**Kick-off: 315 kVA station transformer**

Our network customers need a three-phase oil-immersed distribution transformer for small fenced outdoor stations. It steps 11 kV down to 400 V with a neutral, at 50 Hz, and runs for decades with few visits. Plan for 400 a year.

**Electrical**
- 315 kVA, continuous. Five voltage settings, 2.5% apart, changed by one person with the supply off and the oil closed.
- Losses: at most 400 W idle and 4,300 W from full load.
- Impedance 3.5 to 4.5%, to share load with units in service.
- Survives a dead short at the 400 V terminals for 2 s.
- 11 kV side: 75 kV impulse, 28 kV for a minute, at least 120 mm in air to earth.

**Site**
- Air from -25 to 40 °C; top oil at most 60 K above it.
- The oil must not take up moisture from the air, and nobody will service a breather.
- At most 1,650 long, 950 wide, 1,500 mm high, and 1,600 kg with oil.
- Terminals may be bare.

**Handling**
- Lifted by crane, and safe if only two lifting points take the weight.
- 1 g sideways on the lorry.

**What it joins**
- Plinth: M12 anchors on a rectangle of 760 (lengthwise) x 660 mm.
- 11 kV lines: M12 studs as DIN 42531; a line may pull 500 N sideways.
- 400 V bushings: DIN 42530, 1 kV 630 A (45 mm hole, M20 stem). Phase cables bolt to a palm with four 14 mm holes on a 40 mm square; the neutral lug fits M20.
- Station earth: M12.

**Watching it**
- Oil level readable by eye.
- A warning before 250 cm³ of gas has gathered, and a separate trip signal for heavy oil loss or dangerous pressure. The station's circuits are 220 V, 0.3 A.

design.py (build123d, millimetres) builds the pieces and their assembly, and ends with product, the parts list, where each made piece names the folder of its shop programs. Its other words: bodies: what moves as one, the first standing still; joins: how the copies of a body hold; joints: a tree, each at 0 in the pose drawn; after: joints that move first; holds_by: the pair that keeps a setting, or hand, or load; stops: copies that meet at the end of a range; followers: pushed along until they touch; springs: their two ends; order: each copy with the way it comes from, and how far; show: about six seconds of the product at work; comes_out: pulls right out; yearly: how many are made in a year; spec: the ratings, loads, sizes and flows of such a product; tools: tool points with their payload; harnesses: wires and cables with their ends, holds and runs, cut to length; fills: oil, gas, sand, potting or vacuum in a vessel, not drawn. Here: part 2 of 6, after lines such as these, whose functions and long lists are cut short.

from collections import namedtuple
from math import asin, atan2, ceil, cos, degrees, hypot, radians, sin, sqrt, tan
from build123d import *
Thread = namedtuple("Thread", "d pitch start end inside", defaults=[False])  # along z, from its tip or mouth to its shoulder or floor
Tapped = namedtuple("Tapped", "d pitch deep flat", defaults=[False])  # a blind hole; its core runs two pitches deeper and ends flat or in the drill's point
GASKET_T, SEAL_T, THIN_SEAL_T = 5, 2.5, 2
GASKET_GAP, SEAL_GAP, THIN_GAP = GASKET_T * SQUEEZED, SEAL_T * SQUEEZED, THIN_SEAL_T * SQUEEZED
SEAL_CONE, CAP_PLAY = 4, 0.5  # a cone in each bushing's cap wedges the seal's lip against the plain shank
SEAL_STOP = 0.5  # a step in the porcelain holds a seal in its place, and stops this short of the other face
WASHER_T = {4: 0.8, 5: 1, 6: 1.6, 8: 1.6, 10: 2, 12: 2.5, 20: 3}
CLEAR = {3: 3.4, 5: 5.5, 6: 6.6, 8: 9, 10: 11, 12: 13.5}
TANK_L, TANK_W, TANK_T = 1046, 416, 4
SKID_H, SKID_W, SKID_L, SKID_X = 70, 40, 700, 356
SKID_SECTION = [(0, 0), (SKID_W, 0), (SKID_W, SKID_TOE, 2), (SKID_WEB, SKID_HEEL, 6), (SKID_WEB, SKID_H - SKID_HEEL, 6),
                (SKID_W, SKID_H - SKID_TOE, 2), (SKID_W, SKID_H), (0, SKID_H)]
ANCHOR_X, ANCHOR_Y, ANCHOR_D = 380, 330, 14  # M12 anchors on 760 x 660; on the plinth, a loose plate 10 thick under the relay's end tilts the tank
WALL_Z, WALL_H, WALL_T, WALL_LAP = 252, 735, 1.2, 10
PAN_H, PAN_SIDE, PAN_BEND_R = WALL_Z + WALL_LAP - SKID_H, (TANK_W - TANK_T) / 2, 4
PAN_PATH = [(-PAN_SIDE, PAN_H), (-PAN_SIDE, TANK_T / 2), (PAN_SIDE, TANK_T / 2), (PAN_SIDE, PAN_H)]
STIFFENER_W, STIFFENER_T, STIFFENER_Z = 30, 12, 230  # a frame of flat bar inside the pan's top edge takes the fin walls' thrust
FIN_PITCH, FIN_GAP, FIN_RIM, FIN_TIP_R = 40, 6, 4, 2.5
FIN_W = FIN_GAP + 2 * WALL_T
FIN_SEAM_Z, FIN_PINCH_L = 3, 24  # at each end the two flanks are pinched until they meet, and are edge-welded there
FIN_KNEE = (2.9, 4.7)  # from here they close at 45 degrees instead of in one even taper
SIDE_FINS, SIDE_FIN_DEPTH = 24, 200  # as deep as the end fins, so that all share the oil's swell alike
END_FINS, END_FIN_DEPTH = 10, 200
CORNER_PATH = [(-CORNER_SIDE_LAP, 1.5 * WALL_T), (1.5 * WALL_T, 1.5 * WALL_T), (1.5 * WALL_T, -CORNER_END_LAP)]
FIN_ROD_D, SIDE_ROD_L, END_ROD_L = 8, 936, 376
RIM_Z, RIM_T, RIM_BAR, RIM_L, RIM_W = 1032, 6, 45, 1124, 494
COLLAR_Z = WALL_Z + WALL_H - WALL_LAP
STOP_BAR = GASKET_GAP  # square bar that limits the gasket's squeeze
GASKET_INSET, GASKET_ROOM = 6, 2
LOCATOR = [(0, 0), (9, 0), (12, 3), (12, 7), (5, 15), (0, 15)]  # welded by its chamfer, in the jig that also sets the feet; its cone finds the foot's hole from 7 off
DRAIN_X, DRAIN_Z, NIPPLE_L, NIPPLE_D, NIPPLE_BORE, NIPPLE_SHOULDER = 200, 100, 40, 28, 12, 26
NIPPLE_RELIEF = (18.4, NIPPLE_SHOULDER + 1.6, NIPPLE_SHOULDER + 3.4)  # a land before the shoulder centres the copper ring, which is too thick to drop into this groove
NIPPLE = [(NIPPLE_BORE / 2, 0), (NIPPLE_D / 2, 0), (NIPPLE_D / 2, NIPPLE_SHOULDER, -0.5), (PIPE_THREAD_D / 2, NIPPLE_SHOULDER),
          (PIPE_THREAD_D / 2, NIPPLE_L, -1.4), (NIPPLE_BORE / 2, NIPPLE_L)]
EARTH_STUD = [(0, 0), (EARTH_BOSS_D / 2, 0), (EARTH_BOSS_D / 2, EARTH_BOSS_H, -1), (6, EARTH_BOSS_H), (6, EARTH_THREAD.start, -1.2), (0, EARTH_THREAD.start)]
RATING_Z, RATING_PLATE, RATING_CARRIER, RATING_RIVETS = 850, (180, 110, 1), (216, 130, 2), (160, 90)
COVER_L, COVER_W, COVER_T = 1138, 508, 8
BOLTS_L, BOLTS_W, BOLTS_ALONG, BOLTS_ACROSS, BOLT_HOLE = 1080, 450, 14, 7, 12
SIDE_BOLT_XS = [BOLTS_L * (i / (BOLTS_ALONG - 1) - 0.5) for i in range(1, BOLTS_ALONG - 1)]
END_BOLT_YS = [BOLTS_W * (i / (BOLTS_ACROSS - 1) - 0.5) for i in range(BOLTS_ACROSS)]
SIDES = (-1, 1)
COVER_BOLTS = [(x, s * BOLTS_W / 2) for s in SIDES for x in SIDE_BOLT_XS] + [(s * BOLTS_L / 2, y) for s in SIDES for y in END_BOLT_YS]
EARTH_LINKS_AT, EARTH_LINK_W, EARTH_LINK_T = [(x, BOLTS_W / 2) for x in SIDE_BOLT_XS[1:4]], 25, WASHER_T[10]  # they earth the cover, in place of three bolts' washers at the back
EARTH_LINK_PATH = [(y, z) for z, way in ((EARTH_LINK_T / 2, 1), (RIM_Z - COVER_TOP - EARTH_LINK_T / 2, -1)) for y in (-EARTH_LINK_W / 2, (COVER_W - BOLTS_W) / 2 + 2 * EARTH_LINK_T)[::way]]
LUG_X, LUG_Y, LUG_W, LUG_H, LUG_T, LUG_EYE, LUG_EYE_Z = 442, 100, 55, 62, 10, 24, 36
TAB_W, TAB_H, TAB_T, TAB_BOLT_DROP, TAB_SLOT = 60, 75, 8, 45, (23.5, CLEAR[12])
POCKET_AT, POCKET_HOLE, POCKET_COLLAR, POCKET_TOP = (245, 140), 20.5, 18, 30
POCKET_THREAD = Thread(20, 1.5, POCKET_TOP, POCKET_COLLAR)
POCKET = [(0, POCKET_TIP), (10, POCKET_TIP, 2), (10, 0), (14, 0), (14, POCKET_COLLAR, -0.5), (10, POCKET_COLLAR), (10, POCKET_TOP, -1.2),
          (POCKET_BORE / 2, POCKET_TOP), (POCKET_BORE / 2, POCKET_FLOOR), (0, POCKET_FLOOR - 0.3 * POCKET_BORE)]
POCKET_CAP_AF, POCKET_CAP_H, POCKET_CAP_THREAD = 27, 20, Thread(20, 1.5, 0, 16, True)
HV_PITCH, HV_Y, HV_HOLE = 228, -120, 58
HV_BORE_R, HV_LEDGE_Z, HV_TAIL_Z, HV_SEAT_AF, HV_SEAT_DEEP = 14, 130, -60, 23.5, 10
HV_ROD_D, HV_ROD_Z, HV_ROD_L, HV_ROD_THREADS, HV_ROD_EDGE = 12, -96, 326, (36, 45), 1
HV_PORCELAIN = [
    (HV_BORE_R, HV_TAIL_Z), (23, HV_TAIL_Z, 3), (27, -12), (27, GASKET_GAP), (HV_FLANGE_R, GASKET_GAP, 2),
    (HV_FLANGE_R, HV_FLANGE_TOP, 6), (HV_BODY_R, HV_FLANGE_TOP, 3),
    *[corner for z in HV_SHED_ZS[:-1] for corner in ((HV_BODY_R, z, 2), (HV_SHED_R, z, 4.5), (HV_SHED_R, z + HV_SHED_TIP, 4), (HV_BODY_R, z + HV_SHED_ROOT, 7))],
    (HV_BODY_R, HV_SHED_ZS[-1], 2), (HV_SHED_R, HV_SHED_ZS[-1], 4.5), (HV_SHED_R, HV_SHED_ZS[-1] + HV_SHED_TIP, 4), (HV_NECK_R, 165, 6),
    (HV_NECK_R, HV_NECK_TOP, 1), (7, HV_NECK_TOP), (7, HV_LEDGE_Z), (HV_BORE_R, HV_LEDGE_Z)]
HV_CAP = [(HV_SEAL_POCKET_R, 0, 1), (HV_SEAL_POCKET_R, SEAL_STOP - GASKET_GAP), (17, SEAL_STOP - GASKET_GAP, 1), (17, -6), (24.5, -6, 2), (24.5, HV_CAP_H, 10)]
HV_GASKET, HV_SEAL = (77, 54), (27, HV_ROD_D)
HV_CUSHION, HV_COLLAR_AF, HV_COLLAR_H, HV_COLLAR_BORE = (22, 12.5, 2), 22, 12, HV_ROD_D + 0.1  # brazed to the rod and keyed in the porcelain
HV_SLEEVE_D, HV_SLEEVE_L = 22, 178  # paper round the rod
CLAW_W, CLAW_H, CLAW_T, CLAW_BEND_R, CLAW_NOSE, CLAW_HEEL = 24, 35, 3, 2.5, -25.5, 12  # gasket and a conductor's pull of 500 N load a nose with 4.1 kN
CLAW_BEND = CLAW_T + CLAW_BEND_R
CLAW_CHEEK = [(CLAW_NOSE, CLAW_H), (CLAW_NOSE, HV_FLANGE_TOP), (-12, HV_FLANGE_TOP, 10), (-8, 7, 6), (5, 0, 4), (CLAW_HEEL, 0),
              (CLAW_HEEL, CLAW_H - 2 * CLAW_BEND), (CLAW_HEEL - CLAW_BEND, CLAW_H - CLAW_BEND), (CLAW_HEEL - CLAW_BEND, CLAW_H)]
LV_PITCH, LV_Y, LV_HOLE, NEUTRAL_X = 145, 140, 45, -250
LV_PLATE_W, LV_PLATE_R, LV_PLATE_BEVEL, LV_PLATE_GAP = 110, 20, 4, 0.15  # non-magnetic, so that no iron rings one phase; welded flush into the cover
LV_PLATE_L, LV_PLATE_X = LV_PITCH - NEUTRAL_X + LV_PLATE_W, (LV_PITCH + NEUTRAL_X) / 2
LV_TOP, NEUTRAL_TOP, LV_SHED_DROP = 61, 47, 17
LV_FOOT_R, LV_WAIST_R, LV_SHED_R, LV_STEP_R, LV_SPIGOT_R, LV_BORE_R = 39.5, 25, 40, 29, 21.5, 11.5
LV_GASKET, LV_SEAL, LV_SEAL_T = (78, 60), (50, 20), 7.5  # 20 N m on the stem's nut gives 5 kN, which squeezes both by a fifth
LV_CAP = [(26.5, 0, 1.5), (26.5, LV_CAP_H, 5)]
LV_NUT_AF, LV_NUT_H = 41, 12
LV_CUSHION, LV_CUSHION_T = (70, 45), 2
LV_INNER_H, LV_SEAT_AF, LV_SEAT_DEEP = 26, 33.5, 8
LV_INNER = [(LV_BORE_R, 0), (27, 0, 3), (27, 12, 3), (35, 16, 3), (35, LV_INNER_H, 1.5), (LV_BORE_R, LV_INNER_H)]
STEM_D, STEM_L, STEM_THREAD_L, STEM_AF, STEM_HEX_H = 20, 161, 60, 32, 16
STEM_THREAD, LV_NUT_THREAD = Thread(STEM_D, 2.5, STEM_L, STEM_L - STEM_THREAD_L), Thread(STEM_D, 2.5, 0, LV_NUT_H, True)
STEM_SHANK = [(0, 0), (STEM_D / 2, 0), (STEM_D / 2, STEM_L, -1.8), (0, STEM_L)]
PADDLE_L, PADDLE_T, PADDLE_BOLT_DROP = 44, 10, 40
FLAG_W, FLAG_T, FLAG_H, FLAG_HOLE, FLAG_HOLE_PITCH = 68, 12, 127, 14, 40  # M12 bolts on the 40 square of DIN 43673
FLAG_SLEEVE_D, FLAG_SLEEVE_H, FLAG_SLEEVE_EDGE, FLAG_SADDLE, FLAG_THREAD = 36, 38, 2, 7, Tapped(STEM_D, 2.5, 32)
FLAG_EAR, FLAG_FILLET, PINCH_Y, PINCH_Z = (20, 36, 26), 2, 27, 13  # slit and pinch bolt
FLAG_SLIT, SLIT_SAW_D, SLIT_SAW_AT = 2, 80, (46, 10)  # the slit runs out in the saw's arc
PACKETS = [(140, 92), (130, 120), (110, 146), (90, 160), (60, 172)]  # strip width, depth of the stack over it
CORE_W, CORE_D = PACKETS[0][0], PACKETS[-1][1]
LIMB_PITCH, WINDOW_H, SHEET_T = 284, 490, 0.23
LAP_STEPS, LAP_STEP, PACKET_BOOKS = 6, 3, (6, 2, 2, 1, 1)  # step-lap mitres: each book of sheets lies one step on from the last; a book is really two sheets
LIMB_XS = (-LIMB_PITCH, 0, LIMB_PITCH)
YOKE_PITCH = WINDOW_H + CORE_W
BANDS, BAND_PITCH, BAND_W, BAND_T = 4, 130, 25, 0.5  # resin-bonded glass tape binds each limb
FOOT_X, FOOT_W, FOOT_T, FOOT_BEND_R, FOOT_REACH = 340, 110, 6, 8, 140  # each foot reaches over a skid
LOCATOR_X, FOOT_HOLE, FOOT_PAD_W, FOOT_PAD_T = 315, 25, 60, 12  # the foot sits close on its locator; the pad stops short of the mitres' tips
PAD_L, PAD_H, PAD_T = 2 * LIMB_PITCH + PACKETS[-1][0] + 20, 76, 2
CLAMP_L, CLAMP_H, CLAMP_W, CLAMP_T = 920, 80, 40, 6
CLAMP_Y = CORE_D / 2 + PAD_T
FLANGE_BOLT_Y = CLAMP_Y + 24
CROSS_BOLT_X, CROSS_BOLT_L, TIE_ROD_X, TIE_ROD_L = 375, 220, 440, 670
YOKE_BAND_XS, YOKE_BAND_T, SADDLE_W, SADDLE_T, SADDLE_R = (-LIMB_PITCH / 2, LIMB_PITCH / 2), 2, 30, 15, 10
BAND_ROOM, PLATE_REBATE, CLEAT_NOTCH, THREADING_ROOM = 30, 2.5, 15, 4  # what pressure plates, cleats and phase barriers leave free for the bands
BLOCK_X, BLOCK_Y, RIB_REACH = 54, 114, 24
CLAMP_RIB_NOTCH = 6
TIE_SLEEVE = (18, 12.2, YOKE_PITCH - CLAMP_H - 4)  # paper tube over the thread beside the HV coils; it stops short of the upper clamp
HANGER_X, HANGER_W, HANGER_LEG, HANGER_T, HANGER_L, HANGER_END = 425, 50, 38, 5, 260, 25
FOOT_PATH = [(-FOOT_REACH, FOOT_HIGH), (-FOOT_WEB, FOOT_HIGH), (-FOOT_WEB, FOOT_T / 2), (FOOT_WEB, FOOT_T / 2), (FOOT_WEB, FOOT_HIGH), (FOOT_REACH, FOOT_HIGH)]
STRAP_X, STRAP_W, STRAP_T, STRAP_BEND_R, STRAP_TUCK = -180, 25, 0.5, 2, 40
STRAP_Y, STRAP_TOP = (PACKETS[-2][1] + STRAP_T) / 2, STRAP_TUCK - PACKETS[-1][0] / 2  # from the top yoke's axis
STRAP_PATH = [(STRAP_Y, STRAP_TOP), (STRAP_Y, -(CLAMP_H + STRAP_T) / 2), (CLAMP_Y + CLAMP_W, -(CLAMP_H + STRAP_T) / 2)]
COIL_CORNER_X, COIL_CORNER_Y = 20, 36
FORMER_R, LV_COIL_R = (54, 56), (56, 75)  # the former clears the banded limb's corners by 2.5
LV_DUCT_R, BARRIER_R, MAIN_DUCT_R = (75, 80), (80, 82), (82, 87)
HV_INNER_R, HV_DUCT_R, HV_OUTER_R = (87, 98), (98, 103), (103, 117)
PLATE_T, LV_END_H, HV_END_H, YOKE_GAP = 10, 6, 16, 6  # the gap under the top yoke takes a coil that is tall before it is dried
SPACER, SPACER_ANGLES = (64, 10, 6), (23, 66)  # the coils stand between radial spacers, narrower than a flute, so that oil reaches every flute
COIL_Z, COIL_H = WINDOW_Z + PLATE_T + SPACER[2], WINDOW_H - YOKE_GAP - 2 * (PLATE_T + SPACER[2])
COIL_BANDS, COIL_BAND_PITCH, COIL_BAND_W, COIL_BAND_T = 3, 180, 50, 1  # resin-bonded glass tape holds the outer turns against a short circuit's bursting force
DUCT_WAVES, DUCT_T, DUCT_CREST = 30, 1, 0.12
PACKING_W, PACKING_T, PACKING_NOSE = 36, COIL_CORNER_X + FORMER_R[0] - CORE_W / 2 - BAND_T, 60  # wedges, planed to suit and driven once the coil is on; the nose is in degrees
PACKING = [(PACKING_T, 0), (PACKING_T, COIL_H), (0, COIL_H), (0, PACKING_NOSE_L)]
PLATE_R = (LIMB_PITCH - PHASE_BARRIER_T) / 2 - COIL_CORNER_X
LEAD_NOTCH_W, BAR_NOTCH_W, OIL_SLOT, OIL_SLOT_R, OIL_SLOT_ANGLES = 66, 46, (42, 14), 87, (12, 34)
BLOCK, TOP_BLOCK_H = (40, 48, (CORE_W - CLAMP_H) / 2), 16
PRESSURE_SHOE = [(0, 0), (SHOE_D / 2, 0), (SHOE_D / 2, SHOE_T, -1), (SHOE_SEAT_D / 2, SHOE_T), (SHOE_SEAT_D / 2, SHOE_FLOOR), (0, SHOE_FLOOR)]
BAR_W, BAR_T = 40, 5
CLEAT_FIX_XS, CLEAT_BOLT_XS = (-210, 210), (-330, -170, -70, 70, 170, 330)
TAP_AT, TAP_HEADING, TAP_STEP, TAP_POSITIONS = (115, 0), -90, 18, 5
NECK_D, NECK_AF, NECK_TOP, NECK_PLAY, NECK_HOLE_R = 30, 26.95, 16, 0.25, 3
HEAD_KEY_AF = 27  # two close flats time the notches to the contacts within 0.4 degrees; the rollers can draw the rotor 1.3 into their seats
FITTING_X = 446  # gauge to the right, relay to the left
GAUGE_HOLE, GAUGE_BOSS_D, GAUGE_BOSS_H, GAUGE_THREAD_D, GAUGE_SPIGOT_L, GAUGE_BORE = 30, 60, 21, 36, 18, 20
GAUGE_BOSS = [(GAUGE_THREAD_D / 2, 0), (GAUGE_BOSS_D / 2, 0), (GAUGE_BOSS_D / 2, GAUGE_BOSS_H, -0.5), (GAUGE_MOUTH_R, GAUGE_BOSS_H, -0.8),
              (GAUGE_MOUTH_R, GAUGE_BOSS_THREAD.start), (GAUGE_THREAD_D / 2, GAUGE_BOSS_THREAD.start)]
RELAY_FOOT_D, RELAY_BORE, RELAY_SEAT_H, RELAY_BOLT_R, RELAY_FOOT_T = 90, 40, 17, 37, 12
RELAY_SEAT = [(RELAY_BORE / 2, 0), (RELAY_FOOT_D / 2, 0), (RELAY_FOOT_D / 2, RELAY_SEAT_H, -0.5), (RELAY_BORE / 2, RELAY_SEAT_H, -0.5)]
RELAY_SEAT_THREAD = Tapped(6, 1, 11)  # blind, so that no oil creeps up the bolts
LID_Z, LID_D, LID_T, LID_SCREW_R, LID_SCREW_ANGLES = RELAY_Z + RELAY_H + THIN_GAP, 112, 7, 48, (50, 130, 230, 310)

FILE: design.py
LID_DISC, LID_FILLET = [(0, 0), (LID_D / 2, 0), (LID_D / 2 - 0.2, LID_T, 1.5), (0, LID_T)], 2
BOX_X, BOX_L, BOX_W, BOX_H, BOX_WALL, BOX_FLARE, BOX_LID_T, BOX_SCREWS, BOX_THREAD = -32.5, 63, 56, 35, 5, 0.6, 3, (54, 47), Tapped(3, 0.5, 9)
GLAND_X, GLAND_Z, GLAND_PAD_H, GLAND_STOCK, GLAND_THREAD = -74, 21, 33, 1.5, Thread(16, 1.5, 0, 16, True)
PLUNGER_X, PLUNGER_BOSS, PLUNGER_SOCKET = 7, (16, 13), Tapped(12, 1, 7, True)
EARTH_SCREW_AT, EARTH_SCREW_BOSS, EARTH_SCREW_THREAD = (21, -18), (14, 14), Tapped(6, 1, 8)
BLEED_X, BLEED_BOSS, BLEED_SOCKET, BLEED_HOLE, BLEED_SEAT = 38, (19, 17), Tapped(8, 1.25, 10.5, True), 3, 4
LID_BOSSES = [((PLUNGER_X, 0), PLUNGER_BOSS, PLUNGER_SOCKET), (EARTH_SCREW_AT, EARTH_SCREW_BOSS, EARTH_SCREW_THREAD), ((BLEED_X, 0), BLEED_BOSS, BLEED_SOCKET)]
PLUNGER_FLOOR, BLEED_SEAT_Z = (boss[1] - socket.deep - 2 * socket.pitch for _, boss, socket in LID_BOSSES[::2])
BLEED_D, BLEED_THREAD, BLEED_NIPPLE, BLEED_CROSS_HOLE, BLEED_CROSS_Z = 15, Thread(*BLEED_SOCKET[:2], 5, 13.5), Thread(8, 1, 37, 30.5), 1.5, 3.5
BLEED_SCREW = [(0, -1), (BLEED_SEAT / 2 - 1, -1), (BLEED_SEAT / 2 + 1, 1), (BLEED_SEAT / 2 + 1, BLEED_THREAD.start), (BLEED_THREAD.d / 2, BLEED_THREAD.start, -0.8),
               (BLEED_THREAD.d / 2, BLEED_THREAD.end), (BLEED_D / 2, BLEED_THREAD.end, -0.5), (BLEED_D / 2, BLEED_NIPPLE.end, -0.5), (BLEED_NIPPLE.d / 2, BLEED_NIPPLE.end),
               (BLEED_NIPPLE.d / 2, BLEED_NIPPLE.start, -0.7), (BLEED_HOLE / 2, BLEED_NIPPLE.start), (BLEED_HOLE / 2, BLEED_CROSS_Z - 1), (0, BLEED_CROSS_Z - 1.9)]
BLEED_CAP_H, BLEED_CAP_THREAD = 11.5, Tapped(*BLEED_NIPPLE[:2], 8, True)
BLEED_CAP = [(0, 0), (BLEED_D / 2, 0, -0.5), (BLEED_D / 2, BLEED_CAP_H, 1.5), (0, BLEED_CAP_H)]
PLUNGER_CAP_H, PLUNGER_CAP_BORE, PLUNGER_CAP_ROOF, PLUNGER_CAP_THREAD = 47, 8, 42, Thread(*PLUNGER_SOCKET[:2], -5.5, 0)
PLUNGER_CAP_D, PLUNGER_CAP_KNURL = 10, (PLUNGER_CAP_H - 3, PLUNGER_CAP_H - 11)  # a knurled band for the fingers
PLUNGER_CAP = [(PLUNGER_CAP_BORE / 2, PLUNGER_CAP_THREAD.start), (6, PLUNGER_CAP_THREAD.start, -0.7), (6, 0), (6.75, 0), (6.75, 3.5, -0.5), (PLUNGER_CAP_D / 2, 3.5),
               (PLUNGER_CAP_D / 2, PLUNGER_CAP_H, 1), (0, PLUNGER_CAP_H), (0, PLUNGER_CAP_ROOF + 0.3 * PLUNGER_CAP_BORE), (PLUNGER_CAP_BORE / 2, PLUNGER_CAP_ROOF)]
# As gas gathers or oil is lost, the upper float sinks to its stop, where its arm's magnet keeps the alarm reed shut from 190 cm3 on.
# Only when the chamber is empty, at 350 cm3, does a second float in the neck trip the breaker.
# No oil flows through the relay, so a sudden fault trips by a pressure switch in the terminal box. Places are (x, y) on the lid and (x, z) below it
TERMINALS, TERMINAL_THREAD = [(-15, 14), (-21, 3), (-27, 14), (-33, 3)], Thread(6, 1, LID_T, 0, True)
SWITCH_AT, SWITCH_AF, SWITCH_H, TERMINAL_H, RING_LUG_T = (-24, -12), 14, 19, 7, 0.8
LID_PORTS = [*TERMINALS, SWITCH_AT]
TERMINAL_SEAL, TERMINAL_SEAT = (6, 1), (8.5, 0.8)  # an O-ring in a counterbore under each terminal's flange, and under the switch
RIB_XS, RIB_W, RIB_H, FRAME_SCREW_XS, FRAME_THREAD = (1, 30), 12, 7, (17, 24), Tapped(3, 0.5, 6)  # under the lid: it guides the plunger and carries the frame
FRAME_GAP, FRAME_T, FRAME_XS, FRAME_TOP, FRAME_KNEE, FRAME_FOOT, FRAME_LEG = 26, 1.5, (13.5, 27.5), LID_Z - RIB_H, 102, 52, 16
FLOAT_AXIS, ALARM_SWING, FLOAT_SWING = (20, 117), 42, 44  # the reed shuts 6 degrees before the magnet faces it
TRIP_THREAD, TRIP_HEX, TRIP_FLOAT, TRIP_TRAVEL, TRIP_COLLAR = Thread(8, 1.25, 10, 0), (12, 4), (24, 8.5, 16), 6, (12, 2)  # the float switch hangs from the frame's foot
STOP_ARM, ARM_STOP_HOLE = 8, 9.1
PIVOT_D, PIVOT_L, PIVOT_BORE = 3, 30, 3.2
FRAME_STEM = [(FRAME_XS[1], FRAME_KNEE, 5), (FRAME_XS[1], FRAME_TOP), (FRAME_XS[0], FRAME_TOP)]
FRAME_CHEEKS = ([*FRAME_STEM, (FRAME_XS[0], FRAME_KNEE, 5)],
                [*FRAME_STEM, (FRAME_XS[0], 119, 3), (-15, 119, 5), (-15, 95, 5), (-FRAME_LEG / 2, 84, 5), (-FRAME_LEG / 2, FRAME_FOOT), (FRAME_LEG / 2, FRAME_FOOT),
                 (FRAME_LEG / 2, 84, 5)])  # the rear one keeps the arm's magnet in, and runs down to the foot
FRAME_SIDE = (FRAME_GAP + FRAME_T) / 2
FRAME_PATH = [(-FRAME_SIDE, FRAME_KNEE), *[(s * FRAME_SIDE, FRAME_TOP - FRAME_T / 2) for s in SIDES], *[(y, FRAME_FOOT + FRAME_T / 2) for y in (FRAME_SIDE, -FRAME_LEG / 2)]]
ARM_W, ARM_TOP, RELAY_FLOAT, RELAY_FLOAT_X, RELAY_FLOAT_DROP, FLOAT_THREAD = 25, 4, (24, 20), -33, 2, Tapped(3, 0.5, 11)
FLOAT_ARM = [(5, ARM_TOP, 3), (RELAY_FLOAT_X, ARM_TOP), (RELAY_FLOAT_X, -8), (-14, -8, 8), (-8, -14, 3), (5, -14, 3)]
ARM_MAGNET = (-30, -2)  # from the pivot
ARM_STOP = (STOP_ARM, -90 - FLOAT_SWING / 2)  # a wide hole round a second pin ends the swing
MAGNET, REED, REED_PITCH, REED_NUT, PLASTIC_PRESS, PIN_PRESS = (3, 2), (6, 16), 0.5, (8, 2), 0.1, 0.04
PLUNGER_Z, PLUNGER_STROKE, PLUNGER_BORE, PLUNGER_D = FLOAT_AXIS[1] + ARM_TOP + 0.6, 10.5, 4, 3.95  # it takes the upper float down to the alarm
PLUNGER_SEAT_Z = LID_Z + PLUNGER_FLOOR + WASHER_T[4]
PLUNGER_SHOULDER, PLUNGER_BUTTON, PLUNGER_L = PLUNGER_SEAT_Z + PLUNGER_STROKE - PLUNGER_Z, 48, 62
PLUNGER = [(0, 0), (PLUNGER_D / 2, 0, 1.5), (PLUNGER_D / 2, PLUNGER_SHOULDER), (2.75, PLUNGER_SHOULDER), (2.75, PLUNGER_BUTTON), (3.75, PLUNGER_BUTTON), (3.75, PLUNGER_L, 1), (0, PLUNGER_L)]
PLUNGER_SEAL, PLUNGER_GLAND, PLUNGER_CLIP = (4, 1), (5.6, 1.3), (3.2, 7, 0.6)  # the O-ring, greased and squeezed by a sixth, lies in the lid under the spring's washer
PLUNGER_GROOVE = (PLUNGER_CLIP[0], FRAME_TOP - PLUNGER_Z - PLUNGER_CLIP[2] - 0.05, FRAME_TOP - PLUNGER_Z)
PLUNGER_SPRING = (0.7, 7.2, 16, 48, PLUNGER_Z + PLUNGER_BUTTON - PLUNGER_SEAT_Z)

UP = (Align.CENTER, Align.CENTER, Align.MIN)
DOWN = (Align.CENTER, Align.CENTER, Align.MAX)


# ======== Sketches and plain shapes
def polar(radius, angle):
    return radius * cos(radians(angle)), radius * sin(radians(angle))


def swung(point, angle):
    """A point turned about the origin."""
    c, s = polar(1, angle)
    return point[0] * c - point[1] * s, point[0] * s + point[1] * c


def outline(corners):
    with BuildSketch() as face:
        Polygon(*[corner[:2] for corner in corners], align=None)
        for x, y, size in (corner for corner in corners if len(corner) == 3):
            (fillet if size > 0 else chamfer)(face.vertices().sort_by_distance((x, y, 0))[0], abs(size))
    return face.sketch


def strip(path, thickness, radius):
    """The edge view of a strip that follows a centre line, with this inside radius at each bend."""
    normals = [((a[1] - b[1]) / hypot(b[0] - a[0], b[1] - a[1]), (b[0] - a[0]) / hypot(b[0] - a[0], b[1] - a[1])) for a, b in zip(path, path[1:])]
    faces = {1: [], -1: []}
    for (x, y), m, n in zip(path, normals[:1] + normals, normals + normals[-1:]):
        reach, turn = thickness / 2 / (1 + m[0] * n[0] + m[1] * n[1]), m[0] * n[1] - m[1] * n[0]
        for side, corners in faces.items():
            corner = (x + side * reach * (m[0] + n[0]), y + side * reach * (m[1] + n[1]))
            corners.append((*corner, radius if side * turn > 0 else radius + thickness) if turn else corner)
    return outline(faces[1] + faces[-1][::-1])


def coil_line(radius, bars):
    """A coil's outline, longer at the back by the lead bars that lie inside it."""
    with BuildSketch() as face:
        with Locations((0, bars * BAR_T / 2)):
            RectangleRounded(2 * (COIL_CORNER_X + radius), 2 * (COIL_CORNER_Y + radius) + bars * BAR_T, radius)
    return face.sketch


def neck_hole(across):
    """The hole with two flats that keys on the tap changer's neck."""
    with BuildSketch() as face:
        Circle(NECK_D / 2 + NECK_PLAY)
        Rectangle(2 * NECK_D, across, mode=Mode.INTERSECT)
        fillet(face.vertices(), NECK_HOLE_R)
    return face.sketch


def hex_blank(across, height):
    """The turned outline that breaks a hexagon's corners."""
    cut = 0.08 * across
    return [(0, 0), (across * 0.49, 0), (across * 0.59, cut), (across * 0.59, height - cut), (across * 0.49, height), (0, height)]


def undercut(thread):
    """The groove that a thread ends in, two pitches wide: its diameter, and where it begins and ends."""
    width = ceil(4 * thread.pitch) / 2
    diameter = thread.d + 0.5 if thread.inside else round(thread.d - 1.5 * thread.pitch, 1)
    return diameter, *sorted((thread.end, thread.end + (width if thread.start > thread.end else -width)))


def groove(diameter, low, high, mouth):
    """What a groove of this diameter takes from a shaft or a bore of the diameter mouth."""
    return Pos(0, 0, low) * ring(max(diameter, mouth), min(diameter, mouth), high - low)


def turned(profile, *undercut_threads):
    grooves = [groove(*undercut(thread), thread.d + (-1 if thread.inside else 1)) for thread in undercut_threads]
    with BuildPart() as piece:
        revolve(Plane.XZ * outline(profile), Axis.Z)
        for recess in grooves:
            add(recess, mode=Mode.SUBTRACT)
    return piece.part


def drilled(diameter, depth):
    """A blind hole from z = 0 down."""
    return turned([(0, 0), (diameter / 2, 0), (diameter / 2, -depth), (0, -depth - 0.3 * diameter)])


def core_drill(thread):
    return ceil(round(10 * (thread.d - thread.pitch), 1)) / 10


def tapped(hole):
    """A blind thread from z = 0 down."""
    major, core, floor = hole.d / 2, core_drill(hole) / 2, -hole.deep - 2 * hole.pitch
    return turned([(0, 0), (major, 0), (major, -hole.deep), (core, -hole.deep), (core, floor), (0, floor if hole.flat else floor - 0.6 * core)])


def ring(outside, bore, height):
    with BuildPart() as piece:
        with BuildSketch():
            Circle(outside / 2)
            Circle(bore / 2, mode=Mode.SUBTRACT)
        extrude(amount=height)
    return piece.part


def flange(outside, bore, height, holes, hole_d):
    with BuildPart() as piece:
        add(ring(outside, bore, height))
        with Locations(*holes):
            Hole(hole_d / 2)
    return piece.part


def rod(diameter, length, edge=0.5):
    with BuildPart() as piece:
        Cylinder(diameter / 2, length, align=UP)
        if edge:
            chamfer(piece.edges().filter_by(GeomType.CIRCLE), edge)
    return piece.part


def plate(length, width, thickness, holes=(), hole_d=0, corner=0):
    with BuildPart() as piece:
        with BuildSketch() as face:
            Rectangle(length, width)
            if corner:
                fillet(face.vertices(), corner)
            if holes:
                with Locations(*holes):
                    Circle(hole_d / 2, mode=Mode.SUBTRACT)
        extrude(amount=thickness)
    return piece.part


def corners_of(length, width):
    return [(sx * length / 2, sy * width / 2) for sy in SIDES for sx in SIDES]


def coil_spring(wire, outside, coils, free, fitted):  # the room that it takes when fitted
    return ring(outside, outside - 2 * wire, fitted)


# ======== Tank
def make_pan():
    with BuildPart() as pan:
        extrude(Plane.YZ * strip(PAN_PATH, TANK_T, PAN_BEND_R), TANK_L / 2, both=True)
        with BuildSketch(Plane.XZ):
            with Locations((DRAIN_X, DRAIN_Z - SKID_H)):
                Circle(NIPPLE_BORE / 2)
        extrude(amount=-TANK_W, mode=Mode.SUBTRACT)
    return pan.part


def make_pan_end():
    half, high = TANK_W / 2 - TANK_T, PAN_H - TANK_T
    with BuildPart() as end:
        extrude(outline([(-half, 0, PAN_BEND_R), (half, 0, PAN_BEND_R), (half, high), (-half, high)]), TANK_T)
    return end.part


def make_side_stiffener():
    return plate(TANK_L - 2 * TANK_T, STIFFENER_W, STIFFENER_T)


def make_end_stiffener():
    return plate(TANK_W - 2 * (TANK_T + STIFFENER_W), STIFFENER_W, STIFFENER_T)


def make_skid():
    with BuildPart() as skid:
        extrude(Plane.XZ * outline(SKID_SECTION), SKID_L / 2, both=True)
        with Locations(*[(ANCHOR_X - SKID_X, s * ANCHOR_Y) for s in SIDES]):
            Cylinder(ANCHOR_D / 2, SKID_H / 2, align=UP, mode=Mode.SUBTRACT)
    return skid.part


def fin(depth, inset):
    """One fold of a corrugated wall, or, inset by the sheet, the oil inside it."""
    wide, tip = FIN_W / 2 - inset, WALL_T + depth - inset
    end = [(WALL_T - inset, FIN_SEAM_Z + inset / 2), (FIN_KNEE[0] - inset, FIN_KNEE[1] + inset / 2), (wide, FIN_RIM + FIN_PINCH_L)]
    flank = end + [(x, WALL_H - z) for x, z in end[::-1]]
    with BuildPart() as fold:
        extrude(outline([(-wide, 0), (wide, 0), (wide, tip, FIN_TIP_R - inset), (-wide, tip, FIN_TIP_R - inset)]), WALL_H)
        extrude(Plane.XZ * outline(flank + [(-x, z) for x, z in flank[::-1] if x]), -tip, mode=Mode.INTERSECT)
    return fold.part


def fin_wall(length, count, depth):
    fold, oil = fin(depth, 0), fin(depth, WALL_T)
    with BuildPart() as wall:
        Box(length, WALL_T, WALL_H, align=(Align.CENTER, Align.MIN, Align.MIN))
        with GridLocations(FIN_PITCH, 0, count, 1):
            add(fold)
            add(oil, mode=Mode.SUBTRACT)
    return wall.part


def make_side_fin_wall():
    return fin_wall(TANK_L, SIDE_FINS, SIDE_FIN_DEPTH)


def make_end_fin_wall():
    return fin_wall(TANK_W, END_FINS, END_FIN_DEPTH)


def make_wall_corner():
    with BuildPart() as corner:
        extrude(Plane.YZ * strip(CORNER_PATH, WALL_T, WALL_T), WALL_H / 2, both=True)
    return corner.part


def make_side_fin_rod():
    return rod(FIN_ROD_D, SIDE_ROD_L, 0)


def make_end_fin_rod():
    return rod(FIN_ROD_D, END_ROD_L, 0)


def make_side_collar():
    return plate(TANK_L, RIM_Z - COLLAR_Z, TANK_T)


def make_end_collar():
    return plate(TANK_W - 2 * TANK_T, RIM_Z - COLLAR_Z, TANK_T)


def make_side_rim():
    return plate(RIM_L - 2 * RIM_BAR, RIM_BAR, RIM_T, [(x, (BOLTS_W - RIM_W + RIM_BAR) / 2) for x in SIDE_BOLT_XS], BOLT_HOLE)


def make_end_rim():
    return plate(RIM_W, RIM_BAR, RIM_T, [(y, (BOLTS_L - RIM_L + RIM_BAR) / 2) for y in END_BOLT_YS], BOLT_HOLE)


def make_side_stop_bar():
    return plate(TANK_L, STOP_BAR, STOP_BAR)


def make_end_stop_bar():
    return plate(TANK_W - 2 * STOP_BAR, STOP_BAR, STOP_BAR)


def make_locator():
    return turned(LOCATOR)


def make_drain_nipple():
    with BuildPart() as nipple:
        revolve(Plane.XZ * outline(NIPPLE), Axis.Z)
        add(groove(*NIPPLE_RELIEF, NIPPLE_D), mode=Mode.SUBTRACT)
    return nipple.part


def make_earth_stud():
    return turned(EARTH_STUD)


def make_rating_carrier():
    return plate(*RATING_CARRIER, corners_of(*RATING_RIVETS), 3.1, corner=5)


def make_rating_plate():
    return plate(*RATING_PLATE, corners_of(*RATING_RIVETS), 3.1, corner=4)


def make_cover_gasket():
    with BuildPart() as gasket:
        add(plate(RIM_L - 2 * GASKET_INSET, RIM_W - 2 * GASKET_INSET, GASKET_T, COVER_BOLTS, BOLT_HOLE, corner=3))
        Box(TANK_L + 2 * GASKET_ROOM, TANK_W + 2 * GASKET_ROOM, GASKET_T, align=UP, mode=Mode.SUBTRACT)
    return gasket.part


# ======== Cover
HV_SPOTS = [(i * HV_PITCH, HV_Y) for i in (-1, 0, 1)]
LV_SPOTS = [(i * LV_PITCH, LV_Y) for i in (-1, 0, 1)] + [(NEUTRAL_X, LV_Y)]
RELAY_BOLT_ANGLES = (45, 135, 225, 315)
RELAY_BOLTS = [polar(RELAY_BOLT_R, angle) for angle in RELAY_BOLT_ANGLES]


def make_cover():
    with BuildPart() as cover:
        add(plate(COVER_L, COVER_W, COVER_T, COVER_BOLTS, BOLT_HOLE, corner=4))
        for spots, diameter in ((HV_SPOTS, HV_HOLE), ([(-FITTING_X, 0)], RELAY_BORE), ([(FITTING_X, 0)], GAUGE_HOLE), ([POCKET_AT], POCKET_HOLE)):
            with Locations(*spots):
                Hole(diameter / 2)
        extrude(Pos(*TAP_AT) * Rot(Z=TAP_HEADING) * neck_hole(HEAD_KEY_AF + 2 * NECK_PLAY), COVER_T, mode=Mode.SUBTRACT)
        with BuildSketch():
            with Locations((LV_PLATE_X, LV_Y)):
                RectangleRounded(LV_PLATE_L + 2 * LV_PLATE_GAP, LV_PLATE_W + 2 * LV_PLATE_GAP, LV_PLATE_R + LV_PLATE_GAP)
        extrude(amount=COVER_T, mode=Mode.SUBTRACT)
    return cover.part


def lv_plate_blank():
    return plate(LV_PLATE_L, LV_PLATE_W, COVER_T, [(x - LV_PLATE_X, 0) for x, _ in LV_SPOTS], LV_HOLE, corner=LV_PLATE_R)


def make_lv_plate():
    with BuildPart() as insert:
        add(lv_plate_blank())
        chamfer(insert.faces().sort_by(Axis.Z)[0].outer_wire().edges(), LV_PLATE_BEVEL)
    return insert.part


def make_earth_link():
    with BuildPart() as link:
        extrude(Plane.YZ * strip(EARTH_LINK_PATH, EARTH_LINK_T, EARTH_LINK_T), EARTH_LINK_W / 2, both=True)
        Hole(CLEAR[10] / 2)
    return link.part


def upright_plate(width, height, thickness):
    with BuildPart() as piece:
        extrude(outline([(-width / 2, 0), (width / 2, 0), (width / 2, height, 3), (-width / 2, height, 3)]), thickness)
    return piece.part


def make_lifting_lug():
    with BuildPart() as lug:
        add(upright_plate(LUG_W, LUG_H, LUG_T))
        with Locations((0, LUG_EYE_Z)):
            Hole(LUG_EYE / 2)
    return lug.part


def make_hanger_tab():
    with BuildPart() as tab:
        add(upright_plate(TAB_W, TAB_H, TAB_T))
        with BuildSketch():
            with Locations((0, TAB_BOLT_DROP)):
                SlotOverall(*TAB_SLOT, rotation=90)
        extrude(amount=TAB_T, mode=Mode.SUBTRACT)
    return tab.part


def make_relay_seat():
    with BuildPart() as seat:
        revolve(Plane.XZ * outline(RELAY_SEAT), Axis.Z)
        with Locations(*[(x, y, RELAY_SEAT_H) for x, y in RELAY_BOLTS]):
            add(tapped(RELAY_SEAT_THREAD), mode=Mode.SUBTRACT)
    return seat.part


def make_gauge_boss():
    return turned(GAUGE_BOSS)


def make_thermometer_pocket():
    return turned(POCKET, POCKET_THREAD)


def hex_nut_profile(across, height, thread):
    """A turned hexagon with a thread from z = 0, through or blind."""
    outside, mouth = hex_blank(across, height)[1:-1], (thread.d / 2, 0, -0.3)
    if thread.end < height:
        return [mouth, *outside, (0, height), (0, thread.end), (thread.d / 2, thread.end)]
    return [mouth, *outside, (thread.d / 2, height, -0.3)]


def make_pocket_cap():
    with BuildPart() as cap:
        add(turned(hex_nut_profile(POCKET_CAP_AF, POCKET_CAP_H, POCKET_CAP_THREAD), POCKET_CAP_THREAD))
        with BuildSketch():
            RegularPolygon(POCKET_CAP_AF / 2, 6, major_radius=False)
        extrude(amount=POCKET_CAP_H, mode=Mode.INTERSECT)
    return cap.part


# ======== HV bushing
def make_hv_porcelain():
    with BuildPart() as porcelain:
        revolve(Plane.XZ * outline(HV_PORCELAIN), Axis.Z)
        with BuildSketch(Plane.XY.offset(HV_LEDGE_Z)):  # the seat that stops the rod turning
            RegularPolygon(HV_SEAT_AF / 2, 6, major_radius=False)
        extrude(amount=HV_SEAT_DEEP, mode=Mode.SUBTRACT)
    return porcelain.part


def bushing_cap(outside, shank):
    bore = shank / 2 + CAP_PLAY
    return turned([(bore, SEAL_CONE), (bore + SEAL_CONE, 0), *outside, (bore, outside[-1][1])])


def cone_seal(outside, shank, thickness):
    lip = shank / 2 + CAP_PLAY
    return turned([(shank / 2, 0), (outside / 2, 0), (outside / 2, thickness, 0.5), (lip + SEAL_CONE, thickness), (lip + 1, thickness + SEAL_CONE - 1),
                   (shank / 2, thickness + SEAL_CONE - 1)])


def make_hv_cap():
    return bushing_cap(HV_CAP, HV_ROD_D)


def make_hv_gasket():
    return ring(*HV_GASKET, GASKET_T)


def make_hv_rod_seal():
    return cone_seal(*HV_SEAL, GASKET_T)


def make_hv_rod():
    return rod(HV_ROD_D, HV_ROD_L, HV_ROD_EDGE)


def make_hv_collar():
    with BuildPart() as collar:
        with BuildSketch():
            RegularPolygon(HV_COLLAR_AF / 2, 6, major_radius=False)
            Circle(HV_COLLAR_BORE / 2, mode=Mode.SUBTRACT)
        extrude(amount=HV_COLLAR_H)
    return collar.part


def make_hv_cushion():
    return ring(*HV_CUSHION)


def make_hv_rod_sleeve():
    return ring(HV_SLEEVE_D, HV_ROD_D, HV_SLEEVE_L)


def make_claw():
    """A folded saddle: the cheeks' noses bear on the porcelain's flange, the heel on the cover."""
    side, top = (CLAW_W - CLAW_T) / 2, CLAW_H - CLAW_T / 2
    with BuildPart() as claw:
        extrude(Plane.YZ * strip([(-side, 0), (-side, top), (side, top), (side, 0)], CLAW_T, CLAW_BEND_R), -CLAW_NOSE, both=True)
        extrude(Plane.XZ * outline(CLAW_CHEEK), CLAW_W, both=True, mode=Mode.INTERSECT)
        heel = strip([(0, top), (CLAW_HEEL - CLAW_T / 2, top), (CLAW_HEEL - CLAW_T / 2, 0)], CLAW_T, CLAW_BEND_R)
        extrude(Plane.XZ * heel, CLAW_W / 2 - CLAW_BEND, both=True)
        Hole(CLEAR[10] / 2)
    return claw.part

# ======== LV bushing
def lv_porcelain_profile(top):
    shed = top - LV_SHED_DROP
    return [(LV_BORE_R, -6), (LV_SPIGOT_R, -6, 1), (LV_SPIGOT_R, SEAL_STOP), (LV_STEP_R, SEAL_STOP, 1), (LV_STEP_R, GASKET_GAP),
            (LV_FOOT_R, GASKET_GAP, 1), (LV_FOOT_R, 0.3 * top, 6), (LV_WAIST_R - 1, shed, 1.5), (LV_SHED_R, shed, 3), (LV_SHED_R, shed + 6.5, 3.5), (LV_WAIST_R + 1, shed + 11, 4),
            (LV_WAIST_R + 1, top, 1), (LV_BORE_R, top)]


def make_lv_porcelain():
    return turned(lv_porcelain_profile(LV_TOP))


def make_neutral_porcelain():
    return turned(lv_porcelain_profile(NEUTRAL_TOP))


def make_lv_cap():
    return bushing_cap(LV_CAP, STEM_D)


def make_lv_inner_insulator():
    with BuildPart() as insulator:
        revolve(Plane.XZ * outline(LV_INNER), Axis.Z)
        with BuildSketch():  # the seat that stops the stem turning
            RegularPolygon(LV_SEAT_AF / 2, 6, major_radius=False)
        extrude(amount=LV_SEAT_DEEP, mode=Mode.SUBTRACT)
    return insulator.part


def make_lv_gasket():
    return ring(*LV_GASKET, GASKET_T)


def make_lv_stem_seal():
    return cone_seal(*LV_SEAL, LV_SEAL_T)


def make_lv_cushion():
    return ring(*LV_CUSHION, LV_CUSHION_T)


def make_lv_stem():
    with BuildPart() as stem:
        with BuildSketch():
            RegularPolygon(STEM_AF / 2, 6, major_radius=False)
        extrude(amount=-STEM_HEX_H - PADDLE_L)
        with Locations(*[(0, s * (PADDLE_T + STEM_AF) / 2, -STEM_HEX_H) for s in SIDES]):
            Box(2 * STEM_AF, STEM_AF, PADDLE_L, align=DOWN, mode=Mode.SUBTRACT)
        revolve(Plane.XZ * outline(STEM_SHANK), Axis.Z)
        with Locations(Pos(0, 0, -PADDLE_BOLT_DROP) * Rot(X=90)):
            Hole(CLEAR[12] / 2)
    return stem.part


def make_lv_nut():
    with BuildPart() as nut:
        revolve(Plane.XZ * outline(hex_nut_profile(LV_NUT_AF, LV_NUT_H, LV_NUT_THREAD)), Axis.Z)
        with BuildSketch():
            RegularPolygon(LV_NUT_AF / 2, 6, major_radius=False)
        extrude(amount=LV_NUT_H, mode=Mode.INTERSECT)
    return nut.part


def flag_casting():
    neck, shoulder, saddle = FLAG_SLEEVE_D / 2, FLAG_H - FLAG_W, FLAG_SLEEVE_H + FLAG_SADDLE
    edge = [(neck + 1, FLAG_SLEEVE_H, 1.5), (neck + 1, shoulder, 6), (FLAG_W / 2, shoulder, 4), (FLAG_W / 2, FLAG_H, 4)]
    ear_w, ear_reach, ear_h = FLAG_EAR
    with BuildPart() as flag:
        Cylinder(neck, shoulder - 8, align=UP)
        extrude(Plane.YZ * outline([(0, 0), (ear_reach, 0, 6), (ear_reach, ear_h, 6), (0, ear_h)]), ear_w / 2, both=True)
        fillet(flag.edges(Select.NEW).filter_by_position(Axis.Z, 1, ear_h), FLAG_FILLET)
        fillet(flag.faces().sort_by(Axis.Z)[0].outer_wire().edges(), FLAG_SLEEVE_EDGE)
        for s in SIDES:
            slope = outline([(s * (neck + 1), FLAG_SLEEVE_H), (s * (neck + 1), shoulder), (s * FLAG_T / 2, shoulder), (s * FLAG_T / 2, saddle, FLAG_FILLET)])
            extrude(Plane.YZ * slope, FLAG_W, both=True, mode=Mode.SUBTRACT)
        extrude(Plane.XZ * outline(edge + [(-x, *rest) for x, *rest in edge[::-1]]), FLAG_T / 2, both=True)
        with Locations(*[Pos(x, 0, FLAG_H - FLAG_W / 2 + z) * Rot(X=90) for x, z in corners_of(FLAG_HOLE_PITCH, FLAG_HOLE_PITCH)]):
            Hole(FLAG_HOLE / 2)
    return flag.part


def make_flag():
    with BuildPart() as flag:
        add(flag_casting())
        with Locations(Rot(X=180)):
            add(tapped(FLAG_THREAD), mode=Mode.SUBTRACT)
        with BuildSketch(Plane.YZ):
            with Locations((SLIT_SAW_AT[0], 0)):
                SlotCenterToCenter(2 * SLIT_SAW_AT[1], SLIT_SAW_D, rotation=90)
        extrude(amount=FLAG_SLIT / 2, both=True, mode=Mode.SUBTRACT)
        with Locations(Pos(0, PINCH_Y, PINCH_Z) * Rot(Y=90)):  # one ear is tapped M8, the other clears the bolt
            Hole(4)
            Cylinder(CLEAR[8] / 2, FLAG_W, align=UP, mode=Mode.SUBTRACT)
    return flag.part


# ======== Core
def stacked(strip_of):
    """strip_of gives a sheet's outline from half its width and its shift."""
    books = [(width, inner / 2 + i * (depth - inner) / 2 / count, (depth - inner) / 2 / count)
             for (width, depth), (_, inner), count in zip(PACKETS, [(0, 0), *PACKETS], PACKET_BOOKS) for i in range(count)]
    with BuildPart() as stack:
        for n, (width, start, thick) in enumerate(books, LAP_STEPS // 2):
            shift = LAP_STEP * (n % LAP_STEPS - (LAP_STEPS - 1) / 2)
            for s in SIDES:
                extrude(Plane.XZ.offset(-s * start) * outline(strip_of(width / 2, s * shift)), thick, dir=(0, s, 0))
    return stack.part


def make_yoke():
    return stacked(lambda a, shift: [(x + shift, z) for x, z in ((-LIMB_PITCH - a, -a), (LIMB_PITCH + a, -a), (LIMB_PITCH - a, a), (a, a), (0, 0), (-a, a), (a - LIMB_PITCH, a))])


def make_top_yoke():
    """The same sheets; two packets part where the earth strap is tucked in."""
    with BuildPart() as yoke:
        add(make_yoke(), rotation=(180, 0, 0))
        with Locations((STRAP_X, STRAP_Y, STRAP_TOP)):
            Box(STRAP_W, STRAP_T, STRAP_TUCK, align=DOWN, mode=Mode.SUBTRACT)
    return yoke.part


def make_outer_limb():
    return stacked(lambda a, shift: [(x, z + shift) for x, z in ((a, -a), (a, YOKE_PITCH + a), (-a, YOKE_PITCH - a), (-a, a))])


def make_centre_limb():
    return stacked(lambda a, shift: [(shift, 0), (a, a - shift), (a, YOKE_PITCH - a - shift), (-shift, YOKE_PITCH), (-a, YOKE_PITCH - a + shift), (-a, a + shift)])


def make_limb_band():
    """It spans the steps from corner to corner."""
    quarter = [(width / 2, depth / 2) for width, depth in PACKETS]
    half = quarter + [(-x, y) for x, y in quarter[::-1]]
    limb = outline(half + [(-x, -y) for x, y in half])
    with BuildPart() as band:
        with BuildSketch():
            offset(limb, BAND_T, kind=Kind.INTERSECTION)
            add(limb, mode=Mode.SUBTRACT)
        extrude(amount=BAND_W / 2, both=True)
    return band.part


def rolled_channel(web, leg, wall, start, end):
    """It lies along x, with its back on y = 0."""
    with BuildPart() as bar:
        with BuildSketch(Plane.YZ.offset(start)):
            Rectangle(leg, web, align=(Align.MIN, Align.CENTER))
            with Locations((wall, 0)):
                Rectangle(leg, web - 2 * wall, align=(Align.MIN, Align.CENTER), mode=Mode.SUBTRACT)
        extrude(amount=end - start)
    return bar.part


def yoke_clamp(top_holes, bottom_holes):
    """Holes are (x, diameter), on both sides of the middle."""
    with BuildPart() as clamp:
        add(rolled_channel(CLAMP_H, CLAMP_W, CLAMP_T, -CLAMP_L / 2, CLAMP_L / 2))
        with Locations(*[Pos(s * CROSS_BOLT_X, 0, 0) * Rot(X=90) for s in SIDES]):
            Hole(CLEAR[12] / 2)
        for holes, way in ((top_holes, UP), (bottom_holes, DOWN)):
            for x, diameter in holes:
                with Locations(*[(s * x, FLANGE_BOLT_Y - CLAMP_Y) for s in SIDES]):
                    Cylinder(diameter / 2, CLAMP_H, align=way, mode=Mode.SUBTRACT)
    return clamp.part


LOWER_CLAMP_HOLES = [(TIE_ROD_X, CLEAR[12])], [(FOOT_X, CLEAR[12])]
PRESSURE_XS = [x + s * BLOCK_X for x in LIMB_XS for s in SIDES]
UPPER_CLAMP_HOLES = ([(TIE_ROD_X, CLEAR[12]), (CLEAT_FIX_XS[1], CLEAR[8])],
                     [(TIE_ROD_X, CLEAR[12]), (STRAP_X, CLEAR[10]), *[(x, CLEAR[10]) for x in PRESSURE_XS if x > 0]])


def make_lower_clamp():
    return yoke_clamp(*LOWER_CLAMP_HOLES)


def make_upper_clamp():
    return yoke_clamp(*UPPER_CLAMP_HOLES)


def make_clamp_rib():
    half = CLAMP_H / 2 - CLAMP_T
    with BuildPart() as rib:
        extrude(outline([(CLAMP_T, -half, -CLAMP_RIB_NOTCH), (CLAMP_W, -half), (CLAMP_W, half), (CLAMP_T, half, -CLAMP_RIB_NOTCH)]), CLAMP_T)
    return rib.part


def make_clamp_pad():
    return plate(PAD_L, PAD_H, PAD_T)


def make_band_saddle():
    with BuildPart() as saddle:
        Box(CLAMP_H, SADDLE_W, SADDLE_T, align=UP)
        fillet(saddle.edges().filter_by(Axis.Y).group_by(Axis.Z)[-1], SADDLE_R)
    return saddle.part


def yoke_band_line(thickness):
    """So much tape, drawn taut from the yoke's widest packet over both saddles."""
    corner, back = PACKETS[0][1] / 2, CLAMP_Y + CLAMP_W + SADDLE_T
    run, fall = back - SADDLE_R - corner, (CORE_W - CLAMP_H) / 2 + SADDLE_R
    slope = atan2(fall, run) - asin(SADDLE_R / hypot(run, fall))
    y, z = corner + thickness * tan(slope / 2), CORE_W / 2 + thickness
    quarter = [(back + thickness, z - (back + thickness - y) * tan(slope), SADDLE_R + thickness), (y, z)]
    half = quarter + [(-y, *rest) for y, *rest in quarter[::-1]]
    return outline(half + [(-y, -z, *rest) for y, z, *rest in half])


def make_yoke_band():
    with BuildPart() as band:
        extrude(yoke_band_line(YOKE_BAND_T), BAND_W / 2, both=True)
        extrude(yoke_band_line(0), BAND_W / 2, both=True, mode=Mode.SUBTRACT)
    return band.part


def make_tie_rod_sleeve():
    return ring(*TIE_SLEEVE)


def make_core_foot():
    with BuildPart() as foot:
        extrude(Plane.YZ * strip(FOOT_PATH, FOOT_T, FOOT_BEND_R), FOOT_W / 2, both=True)
        with Locations((LOCATOR_X - FOOT_X, 0)):
            Hole(FOOT_HOLE / 2)
        with Locations(*[(0, s * FLANGE_BOLT_Y) for s in SIDES]):
            Hole(CLEAR[12] / 2)
    return foot.part


def make_foot_pad():
    return plate(FOOT_PAD_W, PACKETS[1][1], FOOT_PAD_T, [(0, 0)], FOOT_HOLE)


def make_hanger():
    with BuildPart() as hanger:
        add(rolled_channel(HANGER_W, HANGER_LEG, HANGER_T, HANGER_END - HANGER_L, HANGER_END))
        with Locations(Rot(X=90)):
            Hole(CLEAR[12] / 2)
    return hanger.part


def make_earth_strap():
    """Its upright leg is tucked between the top yoke's sheets, where the clamps press them: the core's one earth."""
    with BuildPart() as strap:
        extrude(Plane.YZ * strip(STRAP_PATH, STRAP_T, STRAP_BEND_R), STRAP_W / 2, both=True)
        with Locations((0, FLANGE_BOLT_Y)):
            Hole(CLEAR[10] / 2)
    return strap.part


# ======== Coils
def coil_layer(radii, bars, height, notched=False):
    with BuildPart() as layer:
        extrude(coil_line(radii[1], bars), height)
        extrude(coil_line(radii[0], bars), height, mode=Mode.SUBTRACT)
        if notched:  # the leads come up at the front
            with Locations((0, -COIL_CORNER_Y - radii[0] - 2)):
                Box(LEAD_NOTCH_W, LIMB_PITCH, height, align=(Align.CENTER, Align.MAX, Align.MIN), mode=Mode.SUBTRACT)
    return layer.part


def duct(radii):
    """Corrugated pressboard: oil rises in its flutes."""
    line, depth = coil_line(radii[0], 2).wire(), radii[1] - radii[0]
    inner, outer = [], []
    for wave in range(DUCT_WAVES):
        for part, rise in ((0, 0), (DUCT_CREST, 0), (0.5, depth - DUCT_T), (0.5 + DUCT_CREST, depth - DUCT_T)):
            spot, along = line @ ((wave + part) / DUCT_WAVES), line % ((wave + part) / DUCT_WAVES)
            out = Vector(along.Y, -along.X)
            inner.append(tuple(spot + out * rise)[:2])
            outer.append(tuple(spot + out * (rise + DUCT_T))[:2])
    with BuildPart() as board:
        extrude(outline(outer), COIL_H)
        extrude(outline(inner), COIL_H, mode=Mode.SUBTRACT)
    return board.part


def make_former():
    return coil_layer(FORMER_R, 0, COIL_H)


def make_lv_coil():
    return coil_layer(LV_COIL_R, 1, COIL_H - 2 * LV_END_H)


def make_lv_end_ring():
    return coil_layer(LV_COIL_R, 1, LV_END_H)


def make_lv_duct():
    return duct(LV_DUCT_R)


def make_main_barrier():
    return coil_layer(BARRIER_R, 2, COIL_H)


def make_main_duct():
    return duct(MAIN_DUCT_R)


def make_hv_inner_coil():
    return coil_layer(HV_INNER_R, 2, COIL_H - 2 * HV_END_H)


def make_hv_inner_end_ring():
    return coil_layer(HV_INNER_R, 2, HV_END_H, notched=True)


def make_hv_duct():
    return duct(HV_DUCT_R)


def make_hv_outer_coil():
    return coil_layer(HV_OUTER_R, 2, COIL_H - 2 * HV_END_H)


def make_hv_outer_end_ring():
    return coil_layer(HV_OUTER_R, 2, HV_END_H, notched=True)


def make_coil_band():
    return coil_layer((HV_OUTER_R[1], HV_OUTER_R[1] + COIL_BAND_T), 2, COIL_BAND_W)


def coil_rays(angles):
    """Frames that point out from the four corner centres of the outer layers, at these angles to the yoke."""
    return [Pos(sx * COIL_CORNER_X, sy * (COIL_CORNER_Y + BAR_T) + BAR_T) * Rot(Z=90 - 90 * sx + sx * sy * angle) for sx, sy in corners_of(2, 2) for angle in angles]


def make_pressure_plate():
    with BuildPart() as board:
        extrude(coil_line(PLATE_R, 2), PLATE_T)
        extrude(coil_line(FORMER_R[0], 0), PLATE_T, mode=Mode.SUBTRACT)
        with BuildSketch():
            Rectangle(BAR_NOTCH_W, LIMB_PITCH, align=(Align.CENTER, Align.MIN))  # for the LV bars
            with Locations((0, -COIL_CORNER_Y - MAIN_DUCT_R[0])):  # for the HV leads
                RectangleRounded(LEAD_NOTCH_W, LIMB_PITCH, 6, align=(Align.CENTER, Align.MAX))
            with Locations(*[ray * Pos(OIL_SLOT_R, 0) for ray in coil_rays(OIL_SLOT_ANGLES)]):  # oil slots across the three ducts
                SlotOverall(*OIL_SLOT)
        extrude(amount=PLATE_T, mode=Mode.SUBTRACT)
        with Locations(*[(x, 0, PLATE_T) for x in YOKE_BAND_XS]):  # on the yoke's side, for its bands
            Box(BAND_ROOM, 2 * LIMB_PITCH, PLATE_REBATE, align=DOWN, mode=Mode.SUBTRACT)
    return board.part


def make_pressure_block():
    return plate(*BLOCK)


def make_top_block():
    return plate(*BLOCK[:2], TOP_BLOCK_H)


def make_pressure_shoe():
    return turned(PRESSURE_SHOE)


def make_coil_spacer():
    return plate(*SPACER)


def make_packing_strip():
    with BuildPart() as wedge:
        extrude(Plane.YZ * outline(PACKING), PACKING_W / 2, both=True)
    return wedge.part
